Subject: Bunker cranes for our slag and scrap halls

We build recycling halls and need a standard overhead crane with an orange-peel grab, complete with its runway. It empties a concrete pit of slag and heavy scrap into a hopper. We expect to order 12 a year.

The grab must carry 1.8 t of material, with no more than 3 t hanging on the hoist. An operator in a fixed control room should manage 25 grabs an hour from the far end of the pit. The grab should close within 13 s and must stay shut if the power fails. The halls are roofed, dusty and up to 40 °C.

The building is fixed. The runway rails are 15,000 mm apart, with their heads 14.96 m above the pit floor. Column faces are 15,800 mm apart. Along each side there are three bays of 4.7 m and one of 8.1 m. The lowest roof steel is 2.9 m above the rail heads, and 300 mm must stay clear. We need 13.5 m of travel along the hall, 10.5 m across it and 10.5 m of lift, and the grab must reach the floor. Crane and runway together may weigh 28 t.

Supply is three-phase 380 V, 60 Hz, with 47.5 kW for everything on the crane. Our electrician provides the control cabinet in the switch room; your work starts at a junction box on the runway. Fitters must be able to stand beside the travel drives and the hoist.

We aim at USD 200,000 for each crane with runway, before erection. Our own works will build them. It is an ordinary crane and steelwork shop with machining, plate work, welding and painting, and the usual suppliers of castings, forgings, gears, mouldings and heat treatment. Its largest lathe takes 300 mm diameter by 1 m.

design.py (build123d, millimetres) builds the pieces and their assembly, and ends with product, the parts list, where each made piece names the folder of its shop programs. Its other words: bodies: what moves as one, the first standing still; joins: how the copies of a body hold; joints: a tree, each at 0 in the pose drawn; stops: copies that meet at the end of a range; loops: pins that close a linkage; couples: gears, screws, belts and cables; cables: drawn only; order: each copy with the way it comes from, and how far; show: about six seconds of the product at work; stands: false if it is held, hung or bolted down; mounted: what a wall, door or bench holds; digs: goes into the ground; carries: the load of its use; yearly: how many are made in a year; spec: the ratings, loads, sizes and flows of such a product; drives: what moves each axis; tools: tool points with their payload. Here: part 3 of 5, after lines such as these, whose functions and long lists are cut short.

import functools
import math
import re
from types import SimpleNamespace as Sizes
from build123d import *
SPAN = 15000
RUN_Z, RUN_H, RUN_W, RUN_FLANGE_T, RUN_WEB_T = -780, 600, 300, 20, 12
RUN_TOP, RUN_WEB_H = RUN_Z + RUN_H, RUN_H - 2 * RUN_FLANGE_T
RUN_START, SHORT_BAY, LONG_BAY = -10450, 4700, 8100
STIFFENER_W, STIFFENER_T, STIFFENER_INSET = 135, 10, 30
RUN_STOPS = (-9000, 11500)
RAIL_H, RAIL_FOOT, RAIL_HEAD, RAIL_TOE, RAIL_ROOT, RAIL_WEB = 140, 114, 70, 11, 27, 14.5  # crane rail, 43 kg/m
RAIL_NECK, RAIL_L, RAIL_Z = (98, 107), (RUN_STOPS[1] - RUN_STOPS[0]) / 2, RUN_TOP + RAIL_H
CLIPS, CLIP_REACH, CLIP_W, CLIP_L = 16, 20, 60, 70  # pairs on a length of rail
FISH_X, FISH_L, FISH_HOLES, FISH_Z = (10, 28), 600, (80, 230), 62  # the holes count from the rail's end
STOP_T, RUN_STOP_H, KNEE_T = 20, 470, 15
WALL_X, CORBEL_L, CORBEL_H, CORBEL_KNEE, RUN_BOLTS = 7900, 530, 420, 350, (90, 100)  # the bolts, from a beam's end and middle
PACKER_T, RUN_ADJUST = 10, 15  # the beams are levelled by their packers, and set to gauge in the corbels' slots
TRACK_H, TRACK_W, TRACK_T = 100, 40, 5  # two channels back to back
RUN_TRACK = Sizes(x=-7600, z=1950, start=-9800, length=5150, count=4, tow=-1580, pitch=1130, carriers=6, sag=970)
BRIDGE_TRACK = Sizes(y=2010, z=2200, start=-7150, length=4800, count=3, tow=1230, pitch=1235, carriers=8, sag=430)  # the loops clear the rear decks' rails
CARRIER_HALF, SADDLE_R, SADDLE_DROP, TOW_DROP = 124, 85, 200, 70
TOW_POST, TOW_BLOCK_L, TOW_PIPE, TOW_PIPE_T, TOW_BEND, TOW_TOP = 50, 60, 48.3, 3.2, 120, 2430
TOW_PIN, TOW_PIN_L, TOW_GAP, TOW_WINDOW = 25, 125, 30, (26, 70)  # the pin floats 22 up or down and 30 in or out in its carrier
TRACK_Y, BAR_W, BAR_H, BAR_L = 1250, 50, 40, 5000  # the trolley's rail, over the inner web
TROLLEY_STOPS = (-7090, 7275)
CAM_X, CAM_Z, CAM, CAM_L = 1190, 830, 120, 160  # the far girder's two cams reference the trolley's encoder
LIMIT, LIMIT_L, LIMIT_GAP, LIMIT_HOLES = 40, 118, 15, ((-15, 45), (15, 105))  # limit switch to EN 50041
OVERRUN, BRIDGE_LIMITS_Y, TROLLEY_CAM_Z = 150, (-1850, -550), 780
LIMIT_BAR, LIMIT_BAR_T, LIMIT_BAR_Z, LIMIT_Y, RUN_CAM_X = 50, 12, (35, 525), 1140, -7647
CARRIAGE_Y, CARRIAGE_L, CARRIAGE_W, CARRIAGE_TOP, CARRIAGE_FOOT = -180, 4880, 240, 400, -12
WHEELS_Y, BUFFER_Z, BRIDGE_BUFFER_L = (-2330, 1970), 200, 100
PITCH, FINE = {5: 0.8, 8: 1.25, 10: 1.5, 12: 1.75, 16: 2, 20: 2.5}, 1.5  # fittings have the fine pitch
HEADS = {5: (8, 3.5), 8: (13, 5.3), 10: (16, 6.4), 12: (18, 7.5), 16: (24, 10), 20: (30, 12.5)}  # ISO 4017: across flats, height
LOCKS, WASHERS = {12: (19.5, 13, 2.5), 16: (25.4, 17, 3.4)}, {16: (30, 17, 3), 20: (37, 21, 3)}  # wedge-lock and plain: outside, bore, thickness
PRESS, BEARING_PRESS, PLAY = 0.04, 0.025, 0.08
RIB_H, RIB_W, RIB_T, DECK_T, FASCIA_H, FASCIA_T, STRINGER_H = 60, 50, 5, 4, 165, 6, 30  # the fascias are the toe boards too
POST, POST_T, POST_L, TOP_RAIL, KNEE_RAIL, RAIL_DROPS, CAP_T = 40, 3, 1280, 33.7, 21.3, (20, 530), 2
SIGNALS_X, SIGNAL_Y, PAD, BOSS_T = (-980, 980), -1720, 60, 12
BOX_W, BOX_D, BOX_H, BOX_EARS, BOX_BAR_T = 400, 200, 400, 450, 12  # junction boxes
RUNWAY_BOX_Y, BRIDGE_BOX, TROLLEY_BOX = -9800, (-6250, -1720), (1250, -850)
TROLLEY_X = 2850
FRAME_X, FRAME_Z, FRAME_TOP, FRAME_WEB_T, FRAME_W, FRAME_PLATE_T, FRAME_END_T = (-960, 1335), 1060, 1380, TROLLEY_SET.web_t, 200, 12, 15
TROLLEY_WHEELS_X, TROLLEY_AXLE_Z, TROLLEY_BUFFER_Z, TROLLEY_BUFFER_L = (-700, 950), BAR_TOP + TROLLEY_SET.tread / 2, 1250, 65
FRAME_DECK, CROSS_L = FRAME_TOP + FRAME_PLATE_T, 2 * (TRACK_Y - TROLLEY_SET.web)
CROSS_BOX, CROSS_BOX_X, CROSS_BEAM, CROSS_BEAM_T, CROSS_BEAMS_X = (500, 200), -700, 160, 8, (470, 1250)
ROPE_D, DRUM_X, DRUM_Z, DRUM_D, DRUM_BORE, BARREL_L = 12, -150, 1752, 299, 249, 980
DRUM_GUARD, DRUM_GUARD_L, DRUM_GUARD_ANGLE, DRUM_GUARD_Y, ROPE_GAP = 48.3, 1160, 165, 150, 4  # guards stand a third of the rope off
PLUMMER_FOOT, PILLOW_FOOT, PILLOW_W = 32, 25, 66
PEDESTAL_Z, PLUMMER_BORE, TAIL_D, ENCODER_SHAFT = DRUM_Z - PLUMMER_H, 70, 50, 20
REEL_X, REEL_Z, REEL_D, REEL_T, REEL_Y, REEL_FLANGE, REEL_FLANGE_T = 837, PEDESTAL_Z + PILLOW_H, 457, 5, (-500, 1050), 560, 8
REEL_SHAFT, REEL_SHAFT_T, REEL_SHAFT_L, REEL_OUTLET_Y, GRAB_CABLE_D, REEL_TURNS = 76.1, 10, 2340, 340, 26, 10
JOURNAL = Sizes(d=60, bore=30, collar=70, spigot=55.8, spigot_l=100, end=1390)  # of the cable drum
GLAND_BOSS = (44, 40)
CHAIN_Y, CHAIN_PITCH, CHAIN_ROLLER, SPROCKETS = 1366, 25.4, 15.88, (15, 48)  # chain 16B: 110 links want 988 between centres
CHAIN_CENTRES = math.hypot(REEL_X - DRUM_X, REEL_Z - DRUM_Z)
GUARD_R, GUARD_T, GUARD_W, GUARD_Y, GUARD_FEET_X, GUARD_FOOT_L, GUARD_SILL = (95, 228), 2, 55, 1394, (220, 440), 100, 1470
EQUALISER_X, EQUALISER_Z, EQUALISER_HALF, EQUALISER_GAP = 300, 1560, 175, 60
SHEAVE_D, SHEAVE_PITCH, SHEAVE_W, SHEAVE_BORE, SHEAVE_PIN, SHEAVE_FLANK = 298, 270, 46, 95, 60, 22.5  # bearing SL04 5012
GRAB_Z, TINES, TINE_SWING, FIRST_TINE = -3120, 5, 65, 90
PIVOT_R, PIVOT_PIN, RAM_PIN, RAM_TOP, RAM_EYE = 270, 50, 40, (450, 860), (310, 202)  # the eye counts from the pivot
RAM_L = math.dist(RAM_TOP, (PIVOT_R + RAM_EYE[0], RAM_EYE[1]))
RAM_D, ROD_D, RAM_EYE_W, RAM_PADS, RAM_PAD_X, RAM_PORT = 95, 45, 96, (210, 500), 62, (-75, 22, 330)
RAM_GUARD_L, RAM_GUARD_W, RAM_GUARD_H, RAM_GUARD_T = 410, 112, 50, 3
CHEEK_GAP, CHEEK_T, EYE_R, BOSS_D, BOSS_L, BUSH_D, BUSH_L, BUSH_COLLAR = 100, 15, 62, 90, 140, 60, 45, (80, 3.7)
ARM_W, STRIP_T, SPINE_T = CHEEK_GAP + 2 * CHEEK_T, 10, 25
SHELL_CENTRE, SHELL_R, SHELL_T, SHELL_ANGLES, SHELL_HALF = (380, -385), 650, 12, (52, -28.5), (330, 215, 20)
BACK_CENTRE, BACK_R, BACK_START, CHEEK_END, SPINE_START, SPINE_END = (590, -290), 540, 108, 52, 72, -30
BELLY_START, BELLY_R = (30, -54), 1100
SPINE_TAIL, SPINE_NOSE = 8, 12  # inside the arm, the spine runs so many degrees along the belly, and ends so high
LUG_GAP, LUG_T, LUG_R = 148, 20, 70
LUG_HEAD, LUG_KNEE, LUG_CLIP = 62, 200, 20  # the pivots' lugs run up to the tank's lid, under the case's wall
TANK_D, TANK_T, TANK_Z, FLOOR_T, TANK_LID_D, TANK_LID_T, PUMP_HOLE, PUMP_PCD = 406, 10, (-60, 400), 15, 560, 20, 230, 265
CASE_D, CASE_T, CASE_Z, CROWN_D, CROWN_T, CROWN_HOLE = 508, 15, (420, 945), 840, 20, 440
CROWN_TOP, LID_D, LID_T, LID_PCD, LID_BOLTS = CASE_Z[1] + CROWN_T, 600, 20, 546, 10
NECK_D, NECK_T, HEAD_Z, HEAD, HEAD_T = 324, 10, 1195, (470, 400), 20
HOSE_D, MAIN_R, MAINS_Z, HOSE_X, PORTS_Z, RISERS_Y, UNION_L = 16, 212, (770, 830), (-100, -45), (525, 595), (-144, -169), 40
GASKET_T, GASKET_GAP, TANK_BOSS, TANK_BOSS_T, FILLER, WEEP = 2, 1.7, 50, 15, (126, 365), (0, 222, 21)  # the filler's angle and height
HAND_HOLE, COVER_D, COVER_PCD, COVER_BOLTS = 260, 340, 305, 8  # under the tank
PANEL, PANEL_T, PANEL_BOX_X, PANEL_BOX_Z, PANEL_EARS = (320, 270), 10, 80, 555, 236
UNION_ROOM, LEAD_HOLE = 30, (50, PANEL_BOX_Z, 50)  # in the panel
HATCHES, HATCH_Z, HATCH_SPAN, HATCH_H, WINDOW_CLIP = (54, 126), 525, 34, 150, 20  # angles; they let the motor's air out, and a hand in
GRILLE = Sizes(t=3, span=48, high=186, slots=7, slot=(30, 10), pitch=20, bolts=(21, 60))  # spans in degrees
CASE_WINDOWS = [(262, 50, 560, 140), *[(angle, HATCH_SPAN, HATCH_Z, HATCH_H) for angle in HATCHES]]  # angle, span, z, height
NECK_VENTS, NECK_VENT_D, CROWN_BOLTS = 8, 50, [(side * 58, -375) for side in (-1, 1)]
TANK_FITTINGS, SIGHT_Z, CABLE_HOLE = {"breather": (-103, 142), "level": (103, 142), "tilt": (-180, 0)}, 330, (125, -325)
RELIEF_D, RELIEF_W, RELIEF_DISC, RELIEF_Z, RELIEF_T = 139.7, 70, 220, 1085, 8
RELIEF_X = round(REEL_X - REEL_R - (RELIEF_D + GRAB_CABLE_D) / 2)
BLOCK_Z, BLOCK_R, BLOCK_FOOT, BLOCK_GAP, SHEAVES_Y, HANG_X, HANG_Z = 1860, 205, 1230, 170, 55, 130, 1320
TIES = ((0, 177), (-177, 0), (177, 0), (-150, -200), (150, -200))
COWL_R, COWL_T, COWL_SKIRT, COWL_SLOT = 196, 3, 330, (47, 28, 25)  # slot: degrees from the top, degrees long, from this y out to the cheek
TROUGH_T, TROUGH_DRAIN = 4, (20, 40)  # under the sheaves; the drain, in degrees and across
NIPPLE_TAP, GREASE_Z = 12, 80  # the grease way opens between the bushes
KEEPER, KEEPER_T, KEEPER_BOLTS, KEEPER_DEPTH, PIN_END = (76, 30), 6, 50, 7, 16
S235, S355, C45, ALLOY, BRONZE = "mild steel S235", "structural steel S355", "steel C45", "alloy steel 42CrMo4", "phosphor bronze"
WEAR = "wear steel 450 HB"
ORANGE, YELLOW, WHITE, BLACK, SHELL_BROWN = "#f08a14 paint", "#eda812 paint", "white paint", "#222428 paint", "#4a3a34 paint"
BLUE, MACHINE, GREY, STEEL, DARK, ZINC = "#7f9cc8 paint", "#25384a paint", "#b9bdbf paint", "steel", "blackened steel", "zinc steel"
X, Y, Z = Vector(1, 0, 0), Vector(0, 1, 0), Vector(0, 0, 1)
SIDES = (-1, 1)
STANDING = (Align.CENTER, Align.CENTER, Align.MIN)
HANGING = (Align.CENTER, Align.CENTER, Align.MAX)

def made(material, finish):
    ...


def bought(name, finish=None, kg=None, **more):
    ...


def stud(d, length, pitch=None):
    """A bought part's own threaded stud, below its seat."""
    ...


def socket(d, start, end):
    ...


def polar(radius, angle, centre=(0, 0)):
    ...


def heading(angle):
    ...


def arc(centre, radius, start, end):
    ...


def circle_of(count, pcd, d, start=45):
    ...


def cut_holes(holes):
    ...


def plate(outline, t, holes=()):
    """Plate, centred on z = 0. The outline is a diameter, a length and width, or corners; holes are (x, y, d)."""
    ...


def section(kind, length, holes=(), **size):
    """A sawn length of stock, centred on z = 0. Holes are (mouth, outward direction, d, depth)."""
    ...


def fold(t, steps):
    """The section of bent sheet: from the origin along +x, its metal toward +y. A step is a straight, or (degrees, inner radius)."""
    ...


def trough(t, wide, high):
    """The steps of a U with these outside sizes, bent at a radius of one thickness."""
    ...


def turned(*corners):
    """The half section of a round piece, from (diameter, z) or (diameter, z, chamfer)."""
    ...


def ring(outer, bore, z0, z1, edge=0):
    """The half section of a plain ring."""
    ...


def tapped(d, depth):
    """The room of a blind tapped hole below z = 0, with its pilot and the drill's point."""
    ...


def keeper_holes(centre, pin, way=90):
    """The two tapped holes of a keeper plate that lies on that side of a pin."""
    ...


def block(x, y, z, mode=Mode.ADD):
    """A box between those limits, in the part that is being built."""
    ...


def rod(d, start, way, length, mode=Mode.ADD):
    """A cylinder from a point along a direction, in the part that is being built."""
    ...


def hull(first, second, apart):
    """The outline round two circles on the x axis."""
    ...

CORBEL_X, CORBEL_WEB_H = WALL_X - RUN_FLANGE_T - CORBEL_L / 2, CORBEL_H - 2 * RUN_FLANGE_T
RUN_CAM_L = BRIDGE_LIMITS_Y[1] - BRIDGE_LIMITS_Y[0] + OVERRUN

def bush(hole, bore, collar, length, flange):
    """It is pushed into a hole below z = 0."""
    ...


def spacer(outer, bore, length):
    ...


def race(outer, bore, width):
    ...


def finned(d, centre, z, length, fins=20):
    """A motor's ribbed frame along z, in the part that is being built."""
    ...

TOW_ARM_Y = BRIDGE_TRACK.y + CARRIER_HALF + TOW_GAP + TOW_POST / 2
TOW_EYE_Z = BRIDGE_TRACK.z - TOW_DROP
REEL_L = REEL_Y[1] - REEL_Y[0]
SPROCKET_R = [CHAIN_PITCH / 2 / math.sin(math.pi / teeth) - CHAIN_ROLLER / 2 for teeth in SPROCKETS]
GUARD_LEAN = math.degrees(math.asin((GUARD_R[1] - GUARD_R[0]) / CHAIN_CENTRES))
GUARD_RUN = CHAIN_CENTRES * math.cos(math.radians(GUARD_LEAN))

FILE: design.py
CHAIN_SLOPE = math.degrees(math.atan2(REEL_Z - DRUM_Z, REEL_X - DRUM_X))
GUARD_FOLD = (REEL_Z - GUARD_SILL, (90 + CHAIN_SLOPE + GUARD_LEAN, GUARD_R[1] - GUARD_T), GUARD_RUN, (90 - CHAIN_SLOPE - GUARD_LEAN, GUARD_R[0] - GUARD_T), DRUM_Z - GUARD_SILL)
GUARD_FOOT, GUARD_FOOT_TAP = (30, 24), 18


@made(S235, BLACK)
def make_reel_barrel():
    return section("tube", REEL_L, [((-REEL_D / 2, 0, REEL_OUTLET_Y - sum(REEL_Y) / 2), -X, 25, 2 * REEL_T)], d=REEL_D, wall=REEL_T)


@made(S235, BLACK)
def make_reel_flange():
    return plate(REEL_FLANGE, REEL_FLANGE_T, [(0, 0, REEL_SHAFT + 0.4), *circle_of(4, 270, 130)])


@made(S355, STEEL)
def make_reel_shaft():
    return section("tube", REEL_SHAFT_L, [((-REEL_SHAFT / 2, 0, REEL_OUTLET_Y - 10), -X, 36, REEL_SHAFT / 2)], d=REEL_SHAFT, wall=REEL_SHAFT_T)


JOURNAL_SHOULDER = TRACK_Y - (PILLOW_W + REEL_SHAFT_L) / 2


@made(S355, STEEL)
def make_reel_journal():
    """z = 0 is the end of the tube that it is welded into."""
    j, seat, tip = JOURNAL, JOURNAL.d - 0.02, JOURNAL.end - REEL_SHAFT_L / 2
    with BuildPart() as part:
        revolve(turned((j.bore, -j.spigot_l), (j.spigot, -j.spigot_l, 2), (j.spigot, 0), (j.collar, 0), (j.collar, JOURNAL_SHOULDER, 1), (seat, JOURNAL_SHOULDER),
                       (seat, tip, 1), (j.bore, tip)), Axis.Z)
    return part.part


@made(S235, BLACK)
def make_gland_boss():
    return plate(GLAND_BOSS, BOSS_T, [(0, 0, 24)])


@bought("angled terminal box with cable clamp for a 26 mm cable; its cores leave by a nipple M24", ZINC, 0.5, threads=stud(24, 12, FINE))
def make_reel_gland():
    with BuildPart() as part:
        rod(24, (0, 0, 0), -Z, 12)
        Box(*GLAND_BOSS, 32, align=STANDING)
    return part.part


def sprocket(radius, bore, hub):
    """Drawn to its root circle; the hub lies toward -z."""
    with BuildPart() as part:
        revolve(turned((bore, -46), (hub, -46), (hub, -8), (2 * radius, -8), (2 * radius, 8), (bore, 8)), Axis.Z)
    return part.part


@bought("sprocket 16B-1, 15 teeth, with taper clamp bush, 50 bore", DARK, 1.9)
def make_drum_sprocket():
    return sprocket(SPROCKET_R[0], TAIL_D, 88)


@bought("sprocket 16B-1, 48 teeth, on a friction torque limiter set to 130 N m, with taper clamp bush, 60 bore", DARK, 18)
def make_reel_sprocket():
    """The cable drum pays out 0.3 % more than the ropes; if the cable still goes taut, the limiter slips at 540 N."""
    with BuildPart() as part:
        add(sprocket(SPROCKET_R[1], JOURNAL.d, 130))
        revolve(turned((JOURNAL.d, -22), (170, -22), (170, 15), (120, 15), (120, 24), (JOURNAL.d, 24)), Axis.Z)  # linings, disc springs and nut
    return part.part


@bought("roller chain 16B-1, 110 links", DARK, 7.6, material="steel")
def make_chain():
    with BuildPart() as part:
        extrude(hull(*[r + CHAIN_ROLLER for r in SPROCKET_R], CHAIN_CENTRES), 15, both=True)
        extrude(hull(*SPROCKET_R, CHAIN_CENTRES), 15, both=True, mode=Mode.SUBTRACT)
    return part.part


@made(S235, ORANGE)
def make_chain_guard():
    """Open below and slotted for the drum's tail, it lifts off by its two bolts."""
    feet, sill = [(x - DRUM_X, FRAME_DECK + GUARD_FOOT[1] / 2 - DRUM_Z) for x in GUARD_FEET_X], GUARD_SILL - DRUM_Z
    small, large, reel, slot = GUARD_R[0] + 5, GUARD_R[1] + 5, (REEL_X - DRUM_X, REEL_Z - DRUM_Z), ENCODER_SHAFT + 4
    lean, tab = 90 + CHAIN_SLOPE + GUARD_LEAN, (feet[0][0] - 25, feet[1][0] + 25, feet[0][1] - 15)
    with BuildPart() as part:
        with BuildSketch(Plane.XY.offset(-GUARD_T / 2)):
            with BuildLine():
                arc(reel, large, 0, lean)
                Line(polar(large, lean, reel), polar(small, lean))
                arc((0, 0), small, lean, 180)
                Polyline((-small, 0), (-small, sill), (-slot / 2, sill), (-slot / 2, 0))
                arc((0, 0), slot / 2, 180, 0)
                Polyline((slot / 2, 0), (slot / 2, sill), (tab[0], sill), (tab[0], tab[2]), (tab[1], tab[2]), (tab[1], sill), (reel[0] + large, sill), polar(large, 0, reel))
            make_face()
            cut_holes([(*foot, 9) for foot in feet])
        extrude(amount=GUARD_T, dir=Z)
    return part.part


@made(S235, ORANGE)
def make_chain_guard_rim():
    with BuildPart() as part:
        extrude(fold(GUARD_T, GUARD_FOLD), GUARD_W / 2, both=True)
    return part.part


@made(S235, ORANGE)
def make_guard_foot():
    with BuildPart() as part:
        Box(*GUARD_FOOT, GUARD_FOOT_L)
        with Locations((0, 0, GUARD_FOOT_L / 2)):
            add(tapped(8, GUARD_FOOT_TAP), mode=Mode.SUBTRACT)
    return part.part


# ---------------------------------------------------------------- sheaves and block
SHEAVE_BEARING = "sealed rope sheave bearing SL04 5012, 60 x 95 x 46"
SHEAVE_ROOT = ROPE_D / 2 + 0.5
BLOCK_W, LUGS_W, EQUALISER_W = BLOCK_GAP + 2 * CHEEK_T, LUG_GAP + 2 * LUG_T, EQUALISER_GAP + 2 * CHEEK_T
SHIM_L, SLEEVE_L = (EQUALISER_GAP - SHEAVE_W) / 2, 2 * SHEAVES_Y - SHEAVE_W
COWL_FOLD = (COWL_SKIRT, (180, COWL_R), COWL_SKIRT)
TROUGH_R = SHEAVE_D / 2 + ROPE_GAP
TROUGH_FOLD = ((180, TROUGH_R),)


SHEAVE_ROOTS = [polar(SHEAVE_ROOT, a, (SHEAVE_PITCH / 2 + 0.5, 0)) for a in (90 + SHEAVE_FLANK, 180, 270 - SHEAVE_FLANK)]
SHEAVE_LIP = SHEAVE_ROOTS[0][1] + (SHEAVE_D / 2 - SHEAVE_ROOTS[0][0]) * math.tan(math.radians(SHEAVE_FLANK))


@made(C45, DARK)
def make_sheave():
    with BuildPart() as part:
        revolve(ring(SHEAVE_D, SHEAVE_BORE - PRESS, -SHEAVE_W / 2, SHEAVE_W / 2, 1), Axis.Z)
        with BuildSketch(Plane.XZ):
            with BuildLine():
                ThreePointArc(*SHEAVE_ROOTS)
                Polyline(SHEAVE_ROOTS[2], (SHEAVE_D / 2, -SHEAVE_LIP), (SHEAVE_D / 2, SHEAVE_LIP), SHEAVE_ROOTS[0])
            make_face()
        revolve(axis=Axis.Z, mode=Mode.SUBTRACT)
    return part.part


@bought(SHEAVE_BEARING, STEEL, 0.5)
def make_sheave_inner_race():
    return race(76, SHEAVE_PIN, SHEAVE_W)


@bought(SHEAVE_BEARING, STEEL, 0.7)
def make_sheave_outer_race():
    return race(SHEAVE_BORE, 76.2, SHEAVE_W)


@made(S355, STEEL)
def make_sheave_shim():
    return spacer(74, SHEAVE_PIN + 0.2, SHIM_L)


@made(S355, STEEL)
def make_sheave_sleeve():
    return spacer(74, SHEAVE_PIN + 0.2, SLEEVE_L)


def pin(d, grip, greased=False):
    """z = 0 is the face of the lug that carries the keeper plate; the plate's slot looks toward +x."""
    with BuildPart() as part:
        revolve(turned((0, -grip - 4), (d - PLAY, -grip - 4, 3), (d - PLAY, PIN_END, 1), (0, PIN_END)), Axis.Z)
        block((d / 2 - KEEPER_DEPTH, d), (-d, d), (0, KEEPER_T + 0.5), Mode.SUBTRACT)
        if greased:
            with Locations((0, 0, PIN_END)):
                add(tapped(10, NIPPLE_TAP), mode=Mode.SUBTRACT)
            revolve(turned((0, 0), (0, -GREASE_Z - 4 - 0.3 * 8.5), (8.5, -GREASE_Z - 4), (8.5, 0)), Axis.Z, mode=Mode.SUBTRACT)
            rod(5, (0, 0, -GREASE_Z), X, d, Mode.SUBTRACT)
    return part.part


@made(ALLOY, STEEL)
def make_sheave_axle():
    return pin(SHEAVE_PIN, BLOCK_W)


@bought("load pin 60 mm, 50 kN, 4 to 20 mA", "stainless steel", 2.6)
def make_load_pin():
    return pin(SHEAVE_PIN, EQUALISER_W)


@made(ALLOY, STEEL)
def make_hanger_pin():
    return pin(RAM_PIN, BLOCK_W)


@made(S355, ZINC)
def make_keeper_plate():
    return plate(KEEPER, KEEPER_T, [(side * KEEPER_BOLTS / 2, 0, 9) for side in SIDES])


@made(S355, BLACK)
def make_block_cheek():
    hangs = [(side * HANG_X, HANG_Z - BLOCK_Z) for side in SIDES]
    with BuildPart() as part:
        with BuildSketch(Plane.XY.offset(-CHEEK_T / 2)) as outline:
            Circle(BLOCK_R)
            Rectangle(2 * BLOCK_R, BLOCK_Z - BLOCK_FOOT, align=(Align.CENTER, Align.MAX))
            fillet(outline.vertices().group_by(Axis.Y)[0], 30)
            cut_holes([(0, 0, SHEAVE_PIN), *keeper_holes((0, 0), SHEAVE_PIN, -90), *[(*tie, 17) for tie in TIES]])
            for hang in hangs:
                cut_holes([(*hang, RAM_PIN), *keeper_holes(hang, RAM_PIN)])
        extrude(amount=CHEEK_T)
    return part.part


def cut_slot(centre, radius, angle, span, z):
    """A slot with radial ends through rolled sheet, between the heights z, in the part that is being built."""
    with BuildSketch(Plane.XY.offset(min(z)), mode=Mode.PRIVATE) as wedge:
        Polygon(*[polar(radius * out, angle + end * span / 2, centre) for out, end in ((0.8, -1), (1.2, -1), (1.2, 1), (0.8, 1))], align=None)
    extrude(wedge.sketch, abs(z[1] - z[0]), dir=Z, mode=Mode.SUBTRACT)


@made(S235, BLACK)
def make_block_cowl():
    angle, span, inner = COWL_SLOT
    with BuildPart() as part:
        extrude(fold(COWL_T, COWL_FOLD), BLOCK_GAP / 2, both=True)
        for side in SIDES:
            for fall in SIDES:
                cut_slot((COWL_SKIRT, COWL_R + COWL_T), COWL_R, side * angle, span, (fall * inner, fall * BLOCK_GAP))
    return part.part


@made(S235, BLACK)
def make_rope_trough():
    """It follows the sheaves' rims, so that a slack bight stays in its groove."""
    with BuildPart() as part:
        extrude(fold(TROUGH_T, TROUGH_FOLD), BLOCK_GAP / 2, both=True)
        cut_slot((0, TROUGH_R + TROUGH_T), TROUGH_R, 0, TROUGH_DRAIN[0], (-TROUGH_DRAIN[1] / 2, TROUGH_DRAIN[1] / 2))
    return part.part


@made(S235, BLACK)
def make_tie_tube():
    return section("tube", BLOCK_GAP, d=25, wall=4)


# ---------------------------------------------------------------- grab body
LID_CIRCLE = functools.partial(circle_of, LID_BOLTS, LID_PCD, start=FIRST_TINE)
TINE_ANGLES = [FIRST_TINE + 360 * k / TINES for k in range(TINES)]
NECK_L, LID_TOP = HEAD_Z - CROWN_TOP - LID_T, CROWN_TOP + LID_T
COVER_CIRCLE = functools.partial(circle_of, COVER_BOLTS, COVER_PCD)
CASE_FOLD, GRILLE_FOLD = ((360, CASE_D / 2 - CASE_T),), ((GRILLE.span, CASE_D / 2),)
GRILLE_BOLTS = [(a * GRILLE.bolts[0], z * GRILLE.bolts[1]) for a in SIDES for z in SIDES]  # degrees and height from its middle
GRILLE_SLOTS = [(k - GRILLE.slots // 2) * GRILLE.pitch for k in range(GRILLE.slots)]
CASE_HOLES = [(angle, z, 20) for angle in TINE_ANGLES for z in MAINS_Z] + [(angle + a, HATCH_Z + z, 8) for angle in HATCHES for a, z in GRILLE_BOLTS]
TANK_PORTS = {"Sight glass": (270, SIGHT_Z), "Filler plug": FILLER}
PANEL_Y = -CASE_D / 2 - PANEL_T


@made(S355, ORANGE)
def make_tank_shell():
    ports = [(heading(a) * TANK_D / 2 + Z * (z - sum(TANK_Z) / 2), heading(a), 22, 2 * TANK_T) for a, z in TANK_PORTS.values()]
    return section("tube", TANK_Z[1] - TANK_Z[0], ports, d=TANK_D, wall=TANK_T)


@made(S355, ORANGE)
def make_tank_boss():
    """It gives a fitting's seal a flat face on the round tank."""
    return plate(TANK_BOSS, TANK_BOSS_T, [(0, 0, 20)])


@made(S355, SHELL_BROWN)
def make_tank_floor():
    """Through its hand hole the pump's line is coupled, and the strainer cleaned."""
    return plate(TANK_D - 8, FLOOR_T, [(0, 0, HAND_HOLE), *COVER_CIRCLE(12)])


@made(S355, SHELL_BROWN)
def make_tank_cover():
    return plate(COVER_D, FLOOR_T, [(0, 0, 20), *COVER_CIRCLE(13.5)])


@bought("tank gasket 340 x 260 x 2, eight holes, NBR", "black rubber", 0.09, material="rubber NBR")
def make_cover_gasket():
    return plate(COVER_D, GASKET_T, [(0, 0, HAND_HOLE), *COVER_CIRCLE(14)])


@made(S355, ORANGE)
def make_tank_lid():
    fittings = [(*TANK_FITTINGS["breather"], 20), (*TANK_FITTINGS["level"], 20), (*TANK_FITTINGS["tilt"], 12)]
    # The weep hole lies outside the tank, and drains the motor's case.
    return plate(TANK_LID_D, TANK_LID_T, [(0, 0, PUMP_HOLE), *circle_of(4, PUMP_PCD, 12, 0), *fittings, *[(x, y, 24) for x, y in zip(HOSE_X, RISERS_Y)], WEEP])


def window_corners(span, height):
    """(degrees, height) from a window's middle; its corners are clipped."""
    a, z, clip = span / 2, height / 2, math.degrees(2 * WINDOW_CLIP / CASE_D)
    half = [(a - clip, -z), (a, WINDOW_CLIP - z), (a, z - WINDOW_CLIP), (a - clip, z)]
    return half + [(-u, -v) for u, v in half]


@made(S355, ORANGE)
def make_motor_case():
    """Cut flat with its windows, rolled and butt welded. It bears the cylinders' thrust, and is welded to lid and crown from both sides."""
    with BuildPart() as part:
        revolve(ring(CASE_D, CASE_D - 2 * CASE_T, *CASE_Z), Axis.Z)
        for angle, span, z, height in CASE_WINDOWS:
            for reach in (0.4 * CASE_D, 0.6 * CASE_D):
                with BuildSketch(Plane(origin=heading(angle) * reach + Z * z, x_dir=heading(angle + 90), z_dir=heading(angle))):
                    Polygon(*[(reach * math.tan(math.radians(a)), v) for a, v in window_corners(span, height)], align=None)
            loft(ruled=True, mode=Mode.SUBTRACT)
        for angle, z, d in CASE_HOLES:
            rod(d, heading(angle) * (CASE_D / 2 - 2 * CASE_T) + Z * z, heading(angle), 3 * CASE_T, Mode.SUBTRACT)
    return part.part

@made(S235, ORANGE)
def make_hatch_grille():
    g, centre = GRILLE, Vector(0, CASE_D / 2 + GRILLE.t)
    middle = g.span / 2 - 90
    with BuildPart() as part:
        extrude(fold(g.t, GRILLE_FOLD), g.high / 2, both=True)
        for z in GRILLE_SLOTS:
            cut_slot((centre.X, centre.Y), CASE_D / 2, middle, g.slot[0], (z - g.slot[1] / 2, z + g.slot[1] / 2))
        for angle, z in GRILLE_BOLTS:
            rod(9, centre + Z * z, heading(middle + angle), CASE_D, Mode.SUBTRACT)
    return part.part


@made(S355, ORANGE)
def make_crown_plate():
    return plate(CROWN_D, CROWN_T, [(0, 0, CROWN_HOLE), (*CABLE_HOLE, 40), *LID_CIRCLE(16), *[(x, y, 12) for x, y in CROWN_BOLTS]])


@made(S355, ORANGE)
def make_cylinder_lug():
    root = math.sqrt(CASE_D ** 2 - CHEEK_GAP ** 2) / 2
    with BuildPart() as part:
        with BuildSketch(Plane.XY.offset(-CHEEK_T / 2)):
            with BuildLine():
                ThreePointArc(*[polar(EYE_R, a, RAM_TOP) for a in (-62, 0, 55)])
                Polyline(polar(EYE_R, 55, RAM_TOP), (CROWN_D / 2 + 10, CASE_Z[1]), (root, CASE_Z[1]), (root, 700), (root + 20, 700), polar(EYE_R, -62, RAM_TOP))
            make_face()
            cut_holes([(*RAM_TOP, RAM_PIN), *keeper_holes(RAM_TOP, RAM_PIN, -90)])
        extrude(amount=CHEEK_T, dir=Z)
    return part.part


@made(S355, ORANGE)
def make_pivot_lug():
    """It ties the pivot to the motor's case, past the tank's lid seam, which its clipped corner clears."""
    root, pivot = math.sqrt(TANK_D ** 2 - LUG_GAP ** 2) / 2, (PIVOT_R, 0)
    with BuildPart() as part:
        with BuildSketch(Plane.XY.offset(-LUG_T / 2)):
            with BuildLine():
                ThreePointArc(*[polar(LUG_R, a, pivot) for a in (-97, -35, 25)])
                Polyline(polar(LUG_R, 25, pivot), (root + LUG_HEAD, LUG_KNEE), (root + LUG_HEAD, TANK_Z[1]), (root + LUG_CLIP, TANK_Z[1]),
                         (root, TANK_Z[1] - LUG_CLIP), (root, TANK_Z[0]), polar(LUG_R, -97, pivot))
            make_face()
            cut_holes([(*pivot, PIVOT_PIN), *keeper_holes(pivot, PIVOT_PIN)])
        extrude(amount=LUG_T, dir=Z)
    return part.part


@made(S355, ORANGE)
def make_valve_panel():
    """The valve block's four unions reach through its window, and are tightened inside the case."""
    with BuildPart() as part:
        with BuildSketch(Plane.XY.offset(-PANEL_T / 2)):
            Rectangle(*PANEL)
            with Locations((sum(HOSE_X) / 2, sum(PORTS_Z) / 2 - PANEL_BOX_Z)):
                RectangleRounded(*[high - low + 2 * UNION_ROOM for low, high in (HOSE_X, PORTS_Z)], 15, mode=Mode.SUBTRACT)
            cut_holes([(x * PANEL_BOX_X, z * PANEL_EARS / 2, 8) for x in SIDES for z in SIDES] + [(LEAD_HOLE[0], 0, LEAD_HOLE[2])])
        extrude(amount=PANEL_T)
    return part.part


@made(S355, ORANGE)
def make_body_lid():
    return plate(LID_D, LID_T, [(0, 0, NECK_D - 60), *LID_CIRCLE(18)])


@made(S355, ORANGE)
def make_neck():
    vents = [(heading(360 * k / NECK_VENTS) * NECK_D / 2, heading(360 * k / NECK_VENTS), NECK_VENT_D, 2 * NECK_T) for k in range(NECK_VENTS)]
    return section("tube", NECK_L, vents, d=NECK_D, wall=NECK_T)


@made(S355, ORANGE)
def make_head_plate():
    with BuildPart() as part:
        with BuildSketch(Plane.XY.offset(-HEAD_T / 2)):
            RectangleRounded(*HEAD, 80)
        extrude(amount=HEAD_T)
    return part.part


@made(S355, ORANGE)
def make_head_lug():
    rise = HANG_Z - HEAD_Z - HEAD_T
    with BuildPart() as part:
        with BuildSketch(Plane.XY.offset(-LUG_T / 2)) as outline:
            Rectangle(2 * (HANG_X + EYE_R), rise + EYE_R, align=(Align.CENTER, Align.MIN))
            fillet(outline.vertices().group_by(Axis.Y)[-1], 50)
            cut_holes([(side * HANG_X, rise, RAM_PIN) for side in SIDES])
        extrude(amount=LUG_T)
    return part.part


@made(S355, ORANGE)
def make_relief_arm():
    with BuildPart() as part:
        with BuildSketch(Plane.XY.offset(-RELIEF_T / 2)):
            Polygon((LID_D / 2 + 10, CROWN_TOP), (CROWN_D / 2 - 5, CROWN_TOP), (RELIEF_X, RELIEF_Z - 50), (RELIEF_X, RELIEF_Z + 50),
                    (LID_D / 2 + 10, CROWN_TOP + 40), align=None)
            with Locations((RELIEF_X, RELIEF_Z)):
                Circle(RELIEF_DISC / 2)
                Circle(5, mode=Mode.SUBTRACT)
        extrude(amount=RELIEF_T, dir=Z)
    return part.part


@made(S235, ORANGE)
def make_relief_drum():
    return section("tube", RELIEF_W, d=RELIEF_D, wall=4)


@made(S235, ORANGE)
def make_relief_disc():
    return plate(RELIEF_DISC, DECK_T)


# ---------------------------------------------------------------- tine; x runs outward from its pivot, y up
SHELL_OUT = SHELL_R + SHELL_T
BELLY_END = polar(SHELL_OUT, SHELL_ANGLES[0], SHELL_CENTRE)
BELLY_CHORD = Vector(BELLY_END) - Vector(BELLY_START)
BELLY_HALF = math.degrees(math.asin(BELLY_CHORD.length / 2 / BELLY_R))
BELLY_FROM = math.degrees(math.atan2(BELLY_CHORD.Y, BELLY_CHORD.X)) + 90 + BELLY_HALF
BELLY_CENTRE = polar(-BELLY_R, BELLY_FROM, BELLY_START)
BELLY_TO = BELLY_FROM - 2 * BELLY_HALF
BELLY_VEE = STRIP_T * math.tan(math.radians(BELLY_TO - SHELL_ANGLES[0]))  # belly and shell meet in a vee, which is butt welded and sealed from below
BELLY_SPAN = 2 * BELLY_HALF - math.degrees(BELLY_VEE / (BELLY_R - STRIP_T))
BELLY_FOLD, BACK_FOLD = ((BELLY_SPAN, BELLY_R - STRIP_T),), ((BACK_START - CHEEK_END, BACK_R),)
SHELL_FOLD = ((SHELL_ANGLES[0] - SHELL_ANGLES[1], SHELL_R),)
SHELL_L = math.radians(SHELL_ANGLES[0] - SHELL_ANGLES[1]) * (SHELL_R + SHELL_T / 2)
SHELL_EDGE = [(SHELL_L * k / 2, half) for k, half in enumerate(SHELL_HALF)]  # in the flat: three points of an arc


@made(S355, ORANGE)
def make_tine_cheek():
    lean = math.degrees(math.atan2(RAM_EYE[1], RAM_EYE[0])) + 90
    with BuildPart() as part:
        with BuildSketch(Plane.XY.offset(-CHEEK_T / 2)):
            with BuildLine():
                arc(BELLY_CENTRE, BELLY_R, BELLY_FROM, BELLY_TO)
                arc(SHELL_CENTRE, SHELL_OUT, SHELL_ANGLES[0], 36)
                Line(polar(SHELL_OUT, 36, SHELL_CENTRE), polar(BACK_R, CHEEK_END, BACK_CENTRE))
                arc(BACK_CENTRE, BACK_R, CHEEK_END, BACK_START)
                Line(polar(BACK_R, BACK_START, BACK_CENTRE), polar(EYE_R, 55, RAM_EYE))
                arc(RAM_EYE, EYE_R, 55, lean)
                Line(polar(EYE_R, lean, RAM_EYE), polar(EYE_R, lean))
                ThreePointArc(polar(EYE_R, lean), polar(EYE_R, 210), BELLY_START)
            make_face()
            cut_holes([(0, 0, BOSS_D + 0.4), (*RAM_EYE, RAM_PIN), *keeper_holes(RAM_EYE, RAM_PIN, -90)])
        extrude(amount=CHEEK_T, dir=Z)
    return part.part


@made(S355, SHELL_BROWN)
def make_tine_belly():
    with BuildPart() as part:
        extrude(fold(STRIP_T, BELLY_FOLD), ARM_W / 2, both=True)
    return part.part


@made(S355, ORANGE)
def make_tine_back():
    with BuildPart() as part:
        extrude(fold(STRIP_T, BACK_FOLD), ARM_W / 2 + 8, both=True)
    return part.part


@made(S355, SHELL_BROWN)
def make_tine_shell():
    """A spade, rolled along its length. Its wide end is at the origin, and it curls toward +y."""
    edge, centre = Edge.make_three_point_arc(*SHELL_EDGE), Vector(0, SHELL_OUT)
    with BuildPart(mode=Mode.PRIVATE) as spade:
        for spot in edge.positions([k / 8 for k in range(9)]):
            way = heading(math.degrees(spot.X / (SHELL_R + SHELL_T / 2)) - 90)
            with BuildSketch(Plane(origin=centre + way * SHELL_R, x_dir=way, z_dir=Z.cross(way))):
                Rectangle(4 * SHELL_T, 2 * spot.Y)
        loft()
    with BuildPart() as part:
        extrude(fold(SHELL_T, SHELL_FOLD), SHELL_HALF[0] + 10, both=True)
        add(spade.part, mode=Mode.INTERSECT)
    return part.part


@made(WEAR, SHELL_BROWN)
def make_tine_spine():
    with BuildPart() as part:
        with BuildSketch(Plane.XY.offset(-SPINE_T / 2)):
            with BuildLine():
                arc(BELLY_CENTRE, BELLY_R, BELLY_TO + SPINE_TAIL, BELLY_TO)
                arc(SHELL_CENTRE, SHELL_OUT, *SHELL_ANGLES)
                Polyline(polar(SHELL_OUT, SHELL_ANGLES[1], SHELL_CENTRE), polar(SHELL_OUT + 8, SHELL_ANGLES[1], SHELL_CENTRE), polar(BACK_R, SPINE_END, BACK_CENTRE))
                arc(BACK_CENTRE, BACK_R, SPINE_END, SPINE_START)
                Polyline(polar(BACK_R, SPINE_START, BACK_CENTRE), *[polar(BELLY_R + rise, BELLY_TO + SPINE_TAIL, BELLY_CENTRE) for rise in (SPINE_NOSE, 0)])
            make_face()
        extrude(amount=SPINE_T, dir=Z)
    return part.part


@made(S355, ORANGE)
def make_tine_boss():
    with BuildPart() as part:
        revolve(ring(BOSS_D, BUSH_D, -BOSS_L / 2, BOSS_L / 2, 1), Axis.Z)
    return part.part


@made(BRONZE, "bronze")
def make_tine_bush():
    seat, (collar, thick) = BUSH_D + PRESS, BUSH_COLLAR
    with BuildPart() as part:
        revolve(turned((PIVOT_PIN, -BUSH_L, 0.5), (seat, -BUSH_L, 1), (seat, 0), (collar, 0), (collar, thick, 0.5), (PIVOT_PIN, thick, 0.5)), Axis.Z)
    return part.part


@made(ALLOY, STEEL)
def make_pivot_pin():
    return pin(PIVOT_PIN, LUGS_W, greased=True)


@made(ALLOY, STEEL)
def make_cylinder_pin():
    return pin(RAM_PIN, ARM_W)


# ---------------------------------------------------------------- hydraulics
RAM = "double-acting hydraulic cylinder 80 / 45 x 400, 160 bar, bushed eyes"
RAM_GUARD_FOLD = trough(RAM_GUARD_T, RAM_GUARD_W, RAM_GUARD_H)


@bought(RAM, ORANGE, 16, material="steel", threads=[socket(8, (RAM_PAD_X, 0, z), (RAM_PAD_X - 16, 0, z)) for z in RAM_PADS])
def make_cylinder():
    """Its eye is at the origin; the rod leaves toward +z, and +x is the outer side."""
    end = RAM_L - 75
    with BuildPart() as part:
        rod(80, (0, -RAM_EYE_W / 2, 0), Y, RAM_EYE_W)
        rod(60, (0, 0, 0), Z, 65)
        rod(RAM_D, (0, 0, 65), Z, end - 65)
        block((RAM_PORT[0] - 14, 0), (-36, 36), (RAM_PORT[2], RAM_PORT[2] + 45))  # port block
        rod(16, (-54, 0, 90), Z, end - 120)  # feed tube
        for z in RAM_PADS:
            rod(30, (0, 0, z), X, RAM_PAD_X)
            rod(8, (RAM_PAD_X, 0, z), -X, 16, Mode.SUBTRACT)
        rod(RAM_PIN, (0, -RAM_EYE_W / 2, 0), Y, RAM_EYE_W, Mode.SUBTRACT)
        rod(ROD_D + 0.1, (0, 0, 80), Z, end, Mode.SUBTRACT)
    return part.part


@bought(RAM, "chrome", 9, material="steel")
def make_cylinder_rod():
    with BuildPart() as part:
        rod(ROD_D, (0, 0, 80), Z, RAM_L - 80)
        rod(76, (0, -RAM_EYE_W / 2, RAM_L), Y, RAM_EYE_W)
        rod(RAM_PIN, (0, -RAM_EYE_W / 2, RAM_L), Y, RAM_EYE_W, Mode.SUBTRACT)
    return part.part


@made(S235, ORANGE)
def make_cylinder_guard():
    with BuildPart() as part:
        extrude(fold(RAM_GUARD_T, RAM_GUARD_FOLD), RAM_GUARD_L / 2, both=True)
        for z in RAM_PADS:
            rod(9, (RAM_GUARD_H, RAM_GUARD_W / 2, z - sum(RAM_PADS) / 2), -X, 2 * RAM_GUARD_T, Mode.SUBTRACT)
    return part.part


@bought("gear pump 32 cm3, 120 bar, with bell housing and suction strainer", "aluminium", 11, material="aluminium")
def make_pump():
    with BuildPart() as part:
        revolve(turned((0, 12), (300, 12), (300, 0), (PUMP_HOLE - 2, 0), (PUMP_HOLE - 2, -20), (150, -140), (0, -140)), Axis.Z)
        block((-55, 55), (-50, 50), (-260, -140))
        rod(32, (0, 0, -260), -Z, 60)
        rod(90, (0, 0, -320), -Z, 120)
        with PolarLocations(PUMP_PCD / 2, 4):
            Hole(7, 12)
    return part.part


@bought("tank gasket 300 x 230 x 2, four holes, NBR", "black rubber", 0.07, material="rubber NBR")
def make_pump_gasket():
    return plate(300, GASKET_T, [(0, 0, PUMP_HOLE), *circle_of(4, PUMP_PCD, 14, 0)])


@bought("pump motor 380 V 11 kW, 1750 rpm, frame 132, flange 300, with thermistors", MACHINE, 72, material="aluminium")
def make_pump_motor():
    with BuildPart() as part:
        rod(300, (0, 0, 0), Z, 14)
        finned(260, (0, 0), 14, 330)
        revolve(turned((0, 344), (260, 344), (260, 450, 20), (0, 450)), Axis.Z)
        with PolarLocations(PUMP_PCD / 2, 4):
            rod(36, (0, 0, 14), Z, 450, Mode.SUBTRACT)  # the fins leave the flange's bolts free
        with Locations(Rot(0, 0, 45)):
            block((95, 185), (-50, 50), (70, 190))  # terminal box
        with PolarLocations(PUMP_PCD / 2, 4):
            Hole(7, 14)
    return part.part


def panel_box():
    """A case on the valve panel, in the part that is being built: z = 0 is its back, y is up."""
    block((-74, 74), (-100, 100), (0, 110))
    block((-25, 25), (-PANEL_EARS / 2 - 12, PANEL_EARS / 2 + 12), (0, 6))
    for side in SIDES:
        rod(9, (0, side * PANEL_EARS / 2, 0), Z, 6, Mode.SUBTRACT)


@bought("valve block 120 bar: relief, 4/3 solenoid valve 24 V, pilot checks, return filter, gauge and four unions 16 S", ORANGE, 16, material="steel")
def make_valve_block():
    with BuildPart() as part:
        panel_box()
        rod(70, (-10, 10, 110), Z, 22)  # gauge
        with BuildSketch():
            with Locations(*[(x + PANEL_BOX_X, z - PANEL_BOX_Z) for x in HOSE_X for z in PORTS_Z]):
                RegularPolygon(15, 6, major_radius=False)
        extrude(amount=-UNION_L)
    return part.part


@bought("terminal box IP67 with earth stud and glands, 500 V", ORANGE, 3, material="aluminium")
def make_terminal_box():
    with BuildPart() as part:
        panel_box()
        block((-66, 66), (-92, 92), (110, 122))  # cover
        rod(40, (CABLE_HOLE[0] - PANEL_BOX_X, 100, PANEL_Y - CABLE_HOLE[1]), Y, 25)
    return part.part


TEE_SEAT, TEE_STUD, TEE_NIPPLE = CASE_D / 2 - CASE_T - 0.5, CASE_T + 14, 12


@bought("grommet for a 40 mm hole, 26 mm cable", "black rubber", 0.02, material="rubber EPDM")
def make_crown_grommet():
    return bush(40, GRAB_CABLE_D, 50, CROWN_T, 4)


@bought("hydraulic bulkhead tee M20 x 1.5, 250 bar", ZINC, 0.3, threads=stud(20, TEE_STUD, FINE))
def make_bulkhead_tee():
    """Screwed out through the case's wall; the ring main runs along x."""
    with BuildPart() as part:
        Box(28, 28, 39, align=STANDING)
        rod(20, (0, 0, 0), -Z, TEE_STUD)
        rod(HOSE_D, (0, 0, -TEE_STUD), -Z, TEE_NIPPLE)
        rod(HOSE_D + 2, (-14, 0, TEE_SEAT - MAIN_R), X, 28, Mode.SUBTRACT)
    return part.part


def fitting(thread, stud_l, d, height):
    with BuildPart() as part:
        revolve(turned((0, -stud_l), (thread, -stud_l), (thread, 0), (d, 0), (d, height, 2), (0, height)), Axis.Z)
    return part.part


@bought("oil sight glass M20 x 1.5 with seal", "chrome", 0.2, threads=stud(20, 15, FINE))
def make_sight_glass():
    return fitting(20, 15, 64, 8)


@bought("screw plug M20 x 1.5 with seal and magnet", ZINC, 0.08, threads=stud(20, 14, FINE))
def make_drain_plug():
    return fitting(20, 14, 30, 8)


@bought("screw plug M20 x 1.5 with seal", ZINC, 0.08, threads=stud(20, 14, FINE))
def make_filler_plug():
    return fitting(20, 14, 30, 8)


@bought("bulkhead union M24 x 1.5 with seal, for 16 mm tube, 250 bar", ZINC, 0.2, threads=stud(24, TANK_LID_T, FINE))
def make_tank_fitting():
    with BuildPart() as part:
        add(fitting(24, TANK_LID_T, 30, UNION_L))
        rod(21, (0, 0, -TANK_LID_T), -Z, 25)
        Hole(HOSE_D / 2, 2 * UNION_L)
    return part.part


@bought("breather M20 x 1.5 with seal and anti-spill valve", "black plastic", 0.15, threads=stud(20, 18, FINE))
def make_breather():
    return fitting(20, 18, 44, 60)


@bought("oil level and temperature switch M20 x 1.5 with seal, 24 V", "brass", 0.3, threads=stud(20, 18, FINE))
def make_level_switch():
    with BuildPart() as part:
        add(fitting(20, 18, 36, 40))
        rod(14, (0, 0, -18), -Z, 140)
    return part.part


@bought("tilt sensor 24 V with stud M12 and seal", "black plastic", 0.2, threads=stud(12, 14))
def make_tilt_sensor():
    return fitting(12, 14, 50, 40)


# ---------------------------------------------------------------- bolts
# Grade 8.8, tightened to torque on threadlocker, which also seals those in the tank; those that turn have wedge-lock washers
def bolt(d, length):
    with BuildPart() as part:
        with BuildSketch():
            RegularPolygon(HEADS[d][0] / 2, 6, major_radius=False)
        extrude(amount=HEADS[d][1])
        Cylinder(d / 2, length, align=HANGING)
    return part.part


@bought("ISO4017 M5x50")
def make_bolt_m5x50():
    return bolt(5, 50)


@bought("ISO4017 M8x12")
def make_bolt_m8x12():
    return bolt(8, 12)


@bought("ISO4017 M8x16")
def make_bolt_m8x16():
    return bolt(8, 16)


@bought("ISO4017 M8x20")
def make_bolt_m8x20():
    return bolt(8, 20)


@bought("ISO4017 M10x30")
def make_bolt_m10x30():
    return bolt(10, 30)


@bought("ISO4017 M12x25")
def make_bolt_m12x25():
    return bolt(12, 25)


@bought("ISO4017 M12x35")
def make_bolt_m12x35():
    return bolt(12, 35)


@bought("ISO4017 M12x45")
def make_bolt_m12x45():
    return bolt(12, 45)


@bought("ISO4017 M12x70")
def make_bolt_m12x70():
    return bolt(12, 70)


@bought("ISO4017 M16x40")
def make_bolt_m16x40():
    return bolt(16, 40)


@bought("ISO4017 M16x45")
def make_bolt_m16x45():
    return bolt(16, 45)


@bought("ISO4017 M16x50")
def make_bolt_m16x50():
    return bolt(16, 50)


@bought("ISO4017 M16x220")
def make_bolt_m16x220():
    return bolt(16, 220)


@bought("ISO4017 M20x40")
def make_bolt_m20x40():
    return bolt(20, 40)


@bought("ISO4017 M20x55")
def make_bolt_m20x55():
    return bolt(20, 55)


@bought("ISO4017 M20x60")
def make_bolt_m20x60():
    return bolt(20, 60)


@bought("ISO4017 M20x80")
def make_bolt_m20x80():
    return bolt(20, 80)


def washer(outer, bore, t):
    with BuildPart() as part:
        revolve(ring(outer, bore, 0, t), Axis.Z)
    return part.part


@bought("ISO7089 M16")
def make_washer_m16():
    return washer(*WASHERS[16])


@bought("ISO7089 M20")
def make_washer_m20():
    return washer(*WASHERS[20])


@bought("wedge-lock washer pair M12", ZINC, 0.003)
def make_lock_washer_m12():
    return washer(*LOCKS[12])


@bought("wedge-lock washer pair M16", ZINC, 0.007)
def make_lock_washer_m16():
    return washer(*LOCKS[16])


def nut(d, height):
    with BuildPart() as part:
        with BuildSketch():
            RegularPolygon(HEADS[d][0] / 2, 6, major_radius=False)
            Circle(d / 2, mode=Mode.SUBTRACT)
        extrude(amount=height)
    return part.part


@bought("ISO4032 M8")
def make_nut_m8():
    return nut(8, 6.8)


@bought("ISO4032 M16")
def make_nut_m16():
    return nut(16, 14.8)


@bought("ISO4032 M20")
def make_nut_m20():
    return nut(20, 18)


# ---------------------------------------------------------------- where each copy goes, what holds it, and in which order
PLACES, BODIES, JOINS, JOINTS, COUPLES, LOOPS, STOPS, DRIVES, MOUNTED = {}, {"runway": []}, [], [], [], [], [], [], []
CRANE = Pos(0, 0, -GRAB_Z - polar(SHELL_OUT + 8, SHELL_ANGLES[1], SHELL_CENTRE)[1])  # z = 0 lies at the tines' points
TROLLEY = CRANE * Pos(TROLLEY_X, 0, 0)
GRAB = TROLLEY * Pos(0, 0, GRAB_Z)
FLIP = Rot(180, 0, 0)


def at(spot, x=X, y=Y):
    """A place with the piece's x and y along these directions."""
    return Location(Plane(origin=spot, x_dir=x, z_dir=x.cross(y)))


def along(spot, z, x=None):
    """A place with the piece's axis along this direction."""
    return Location(Plane(origin=spot, x_dir=x, z_dir=z))


def upright(angle):
    return Vector(polar(1, angle)[0], 0, polar(1, angle)[1])


def point(frame, spot):
    return [round(v, 3) for v in (frame * Pos(Vector(spot))).position]


def direction(frame, way):
    return [round(v, 5) for v in (frame * Pos(Vector(way))).position - frame.position]


def join(kind, copies, others):
    JOINS.extend([copy, other, kind] for copy in copies for other in others)


class Build:
    """A sub-assembly: its copies are fitted in the order of the calls. come: the side that they come from, or a list of moves from their place outward."""

    def __init__(self, name, body, frame):
        self.name, self.body, self.frame, self.steps = name, body, frame, []

    def part(self, name, body=None):
        return Build(f"{self.name} {name}", body or self.body, self.frame)

    def copy(self, piece, place, body=None):
        PLACES.setdefault(piece, []).append(self.frame * place)
        name = f"{piece}-{len(PLACES[piece])}"
        BODIES.setdefault(body or self.body, []).append(name)
        return name

    def step(self, copies, come):
        if isinstance(come, str):
            self.steps.append({"put": copies, "in_place": come})
        elif isinstance(come, list):
            self.steps.append({"put": copies, "path": [direction(self.frame, move) for move in come]})
        else:
            self.steps.append({"put": copies, "from": direction(self.frame, come.normalized()), "travel": round(come.length) if come.length > 2 else 3000} if self.steps else {"put": copies})
        return copies

    def row(self, piece, places, come=Z, body=None, **joins):
        copies = self.step([self.copy(piece, place, body) for place in places], come)
        for kind, others in joins.items():
            join(kind, copies, others)
        return copies

    def put(self, piece, place, come=Z, body=None, **joins):
        return self.row(piece, [place], come, body, **joins)[0]

    def unit(self, come, *parts):
        """The parts of one bought unit, each as (piece, place, body)."""
        return self.step([self.copy(*part) for part in parts], come)

    def bolts(self, piece, spots, come, outward=None, body=None):
        return self.row(piece, [along(spot, outward or come) for spot in spots], come, body)

    def locked(self, d, length, seat, come, body=None):
        """A bolt that turns, on its wedge-lock washer."""
        self.put(f"Lock washer M{d}", seat, come, body)
        self.put(f"Bolt M{d}x{length}", seat * Pos(0, 0, LOCKS[d][2]), come, body)

    def washered(self, d, length, spots):
        """Upright bolts in slots."""
        self.bolts(f"Washer M{d}", spots, Z)
        self.bolts(f"Bolt M{d}x{length}", [Vector(spot) + Z * WASHERS[d][2] for spot in spots], Z)

    def take(self, other, come):
        self.steps.append({"group": other.name, "steps": other.steps})
        self.step(["@" + other.name], come)

    def joint(self, name, kind, on, spot, axis, moves=None, **more):
        JOINTS.append({"name": name, "type": kind, "on": on, "moves": moves or name, "at": point(self.frame, spot), "axis": direction(self.frame, axis), **more})


def pinned(build, piece, d, face, outward, keeper_side, body=None, come=None):
    """A pin, its keeper plate and the plate's two bolts."""
    middle, across = Vector(face) + keeper_side * (d / 2 - KEEPER_DEPTH + KEEPER[1] / 2), keeper_side.cross(outward)
    copy = build.put(piece, along(face, outward, keeper_side), come or outward, body)
    build.put("Keeper plate", along(middle + outward * (KEEPER_T / 2), outward, across), [keeper_side * 10, outward * 60], body)
    build.bolts("Bolt M8x20", [middle + outward * KEEPER_T + across * (side * KEEPER_BOLTS / 2) for side in SIDES], outward * 60, outward, body)
    return copy


def boxed(build, piece, place, carrier):
    """Welds the bar on, and returns the call that bolts the box to it."""
    build.put("Box bar", place * Pos(0, 0, BOX_BAR_T / 2), weld=[carrier])
    return lambda into: (into.put(piece, place * Pos(0, 0, BOX_BAR_T)),
                         into.bolts("Bolt M8x16", [(place * Pos(side * BOX_EARS / 2, 0, BOX_BAR_T + 5)).position for side in SIDES], Z))


def limit_switch(build, seat, come):
    """seat: the foot of the switch's back, on its bar."""
    build.put("Limit switch", seat, come)
    build.row("Bolt M5x50", [seat * Pos(x, y, LIMIT) for x, y in LIMIT_HOLES], come)


def track(build, piece, size, start, way, across):
    """Pairs of channels, back to back and end to end."""
    pairs = []
    for k in range(size.count):
        middle = Vector(start) + way * ((k + 0.5) * size.length) + Z * (TRACK_H / 2)
        first = build.put(piece, at(middle, Z, across), across, weld=pairs[-1][:1] if pairs else [])
        pairs.append([first, build.put(piece, at(middle, Z, -across), -across, weld=[first])])
    return pairs


def festoon(build, size, name, tow, way, across, drive, rails):
    """The end clamp, the carriers and the towing carrier, threaded onto the track. Returns each one's body and place."""
    saddles = []
    for k in range(size.carriers + 2):
        spot = Vector(tow) - way * ((size.carriers + 1 - k) * size.pitch)
        body, ratio = f"{name} carrier {k}" if k else build.body, k / (size.carriers + 1)
        build.put("Towing carrier" if ratio == 1 else "Cable carrier" if k else "End clamp", along(spot, Z, across), way * 21000, body, clamp=[] if k else rails)
        if k:
            build.joint(body, "slide", build.body, spot, way, range=[round(ratio * end, 1) for end in RANGES[drive]])
        if ratio == 1:
            LOOPS.append({"between": [body, drive], "type": "slot", "at": point(build.frame, spot + across * (CARRIER_HALF - 6) - Z * TOW_DROP),
                          "axis": direction(build.frame, across), "along": [0, 0, 1]})
        elif k:
            COUPLES.append({"follows": body, "drive": drive, "ratio": round(ratio, 5), "cable": True})
        saddles.append((body, build.frame, spot))
    return saddles


def tow_pin(build, place, body):
    """It goes through its block into the towing carrier's window, and a bolt bears on it. place: the block's."""
    out, across = (Vector(direction(place, way)) for way in (X, Y))
    build.put("Tow pin", along(place.position + out * (TOW_POST / 2), out), out * 200, body)
    build.bolts("Bolt M8x16", [place.position + across * ((TOW_PIN - 0.1) / 2 + 16)], across * 100, across, body)


CARRIAGE_ENDS = [CARRIAGE_Y + side * (CARRIAGE_L / 2 + STOP_T) for side in SIDES]
FRAME_ENDS = [end + side * FRAME_END_T for end, side in zip(FRAME_X, SIDES)]
RANGES = {"bridge": [stop - end - side * BRIDGE_BUFFER_L for stop, end, side in zip(RUN_STOPS, CARRIAGE_ENDS, SIDES)],
          "trolley": [stop - TROLLEY_X - end - side * TROLLEY_BUFFER_L for stop, end, side in zip(TROLLEY_STOPS, FRAME_ENDS, SIDES)]}

LIMITS_X = [x - CROSS_BEAM / 2 - LIMIT_BAR_T for x in CROSS_BEAMS_X]  # the backs of the trolley's switches
TROLLEY_LIMITS = [at((x, -LIMIT_Y, TROLLEY_CAM_Z + LIMIT_GAP), -Y, Z) for x in LIMITS_X] + [at((LIMITS_X[1], LIMIT_Y, CAM_Z + LIMIT_GAP), -Y, Z)]
BRIDGE_LIMITS = [at((-(SPAN + CARRIAGE_W) / 2 - LIMIT_BAR_T, y, RUN_TOP + POST + LIMIT_GAP), -Y, Z) for y in BRIDGE_LIMITS_Y]
BEHIND_LIMIT = Pos(0, 0, -LIMIT_BAR_T / 2)
BRIDGE_TOW = at((RUN_TRACK.x + CARRIER_HALF + TOW_GAP + TOW_POST / 2, RUN_TRACK.tow, RUN_TRACK.z - TOW_DROP))
TROLLEY_TOW = at((BRIDGE_TRACK.tow, TOW_ARM_Y, TOW_EYE_Z), Y, -X)
CORBEL_TOP = RUN_Z - PACKER_T


def corbel(site, side, y):
    build, out, x, middle, wall = site.part(f"corbel {side} {y}"), X * side, side * CORBEL_X, CORBEL_TOP - CORBEL_H / 2, side * (WALL_X - RUN_FLANGE_T)
    back = build.put("Corbel plate", at((side * (WALL_X - RUN_FLANGE_T / 2), y, middle - CORBEL_KNEE / 2), Y, Z))
    web = build.put("Corbel web", at((x, y, middle), X, Z), -out, weld=[back])
    flanges = [build.put("Corbel flange", at((x, y, middle + way * (CORBEL_H - RUN_FLANGE_T) / 2), out, Y), Z * way, weld=[back, web]) for way in SIDES]
    for face in SIDES:
        build.put("Corbel stiffener", at((side * SPAN / 2, y + face * (RUN_WEB_T + STIFFENER_W) / 2, middle), Y, Z), Y * face, weld=[web, *flanges])
    build.put("Corbel knee", at((wall, y, CORBEL_TOP - CORBEL_H), out, Z), -Z, weld=[back, flanges[0]])
    site.take(build, -out)
    site.put("Packer", at((side * SPAN / 2, y, RUN_Z - PACKER_T / 2)))
    MOUNTED.append(back)


def runway_beam(site, side):
    x, start, bays = side * SPAN / 2, RUN_START, []
    corbel(site, side, start)
    for kind, length, count in [("Short", SHORT_BAY, 5)] * 3 + [("Long", LONG_BAY, 12)]:
        corbel(site, side, start + length)
        bay, y = site.part(f"bay {side} {len(bays) + 1}"), start + length / 2
        foot = bay.put(f"{kind} bay flange", at((x, y, RUN_Z + RUN_FLANGE_T / 2), Y, -X))
        web = bay.put(f"{kind} bay web", at((x, y, RUN_Z + RUN_H / 2), Y, Z), weld=[foot])
        top = bay.put(f"{kind} bay flange", at((x, y, RUN_TOP - RUN_FLANGE_T / 2), Y, -X), weld=[web])
        spots = [start + STIFFENER_INSET + k * (length - 2 * STIFFENER_INSET) / (count - 1) for k in range(count)]
        for face in SIDES:
            bay.row("Runway stiffener", [at((x + face * RUN_WEB_T / 2, y, RUN_Z + RUN_H / 2), X * face, Z) for y in spots], X * face, weld=[web])
        site.take(bay, Z)
        for k in SIDES:
            bolts = [Vector(x + k * RUN_BOLTS[1], y + end * (length / 2 - RUN_BOLTS[0]), RUN_Z) for end in SIDES]
            site.bolts("Bolt M20x80", [spot + Z * RUN_FLANGE_T for spot in bolts], [Z * 90, X * (k * 200)], Z)
            for spot, end in zip(bolts, SIDES):
                for piece, below in (("Washer M20", 0), ("Nut M20", WASHERS[20][2])):
                    site.bolts(piece, [spot - Z * (PACKER_T + RUN_FLANGE_T + below)], [Z * -40, Y * (end * -200)], -Z)
        start += length
        bays.append((start, top))
    under = lambda y: next(top for end, top in bays if y < end)
    rails = [site.put("Runway rail", at((x, RUN_STOPS[0] + (k + 0.5) * RAIL_L, RUN_TOP), X, Z)) for k in range(2)]
    joint = Vector(x, RUN_STOPS[0] + RAIL_L, RUN_TOP)
    for face in SIDES:
        site.put("Fishplate", at(joint, X * face, Z), X * (face * 200))
    for piece, way in (("Bolt M20x80", X * -side), ("Nut M20", X * side)):
        site.bolts(piece, [joint + way * FISH_X[1] + Y * (end * y) + Z * FISH_Z for end in SIDES for y in FISH_HOLES], way * 200, way)
    spots = [RUN_STOPS[0] + (k + 0.5) * RAIL_L / CLIPS for k in range(2 * CLIPS)]
    for face in SIDES:
        for clip, y in zip(site.row("Rail clip", [at((x + face * RAIL_FOOT / 2, y, RUN_TOP), X * face, Z) for y in spots], X * face), spots):
            join("weld", [clip], [under(y)])
    stops = []
    for y, way in zip(RUN_STOPS, SIDES):
        stops.append(site.put("Runway stop", at((x, y + way * STOP_T / 2, RUN_TOP + RUN_STOP_H / 2), X, Z), weld=[under(y)]))
        site.put("Runway stop knee", at((x, y + way * STOP_T, RUN_TOP), Y * way, Z), weld=[stops[-1], under(y)])
    if side < 0:
        for end, way, leading in zip(RANGES["bridge"], SIDES, BRIDGE_LIMITS_Y):  # slowing from full speed takes 1.25 m, with the controller's delay
            y = leading + end - way * RUN_CAM_L / 2
            site.put("Runway cam", at((RUN_CAM_X, y, RUN_TOP + POST / 2), X, Z), weld=[under(y)])
        boxed(site, "Junction box", at((x, RUNWAY_BOX_Y, RUN_TOP), Y, -X), under(RUNWAY_BOX_Y))(site)
    return Sizes(rails=rails, stops=stops)


def weld_along(copies, xs, carrier):
    """carrier gives the plate that lies at an x."""
    JOINS.extend([copy, carrier(x), "weld"] for copy, x in zip(copies, xs))
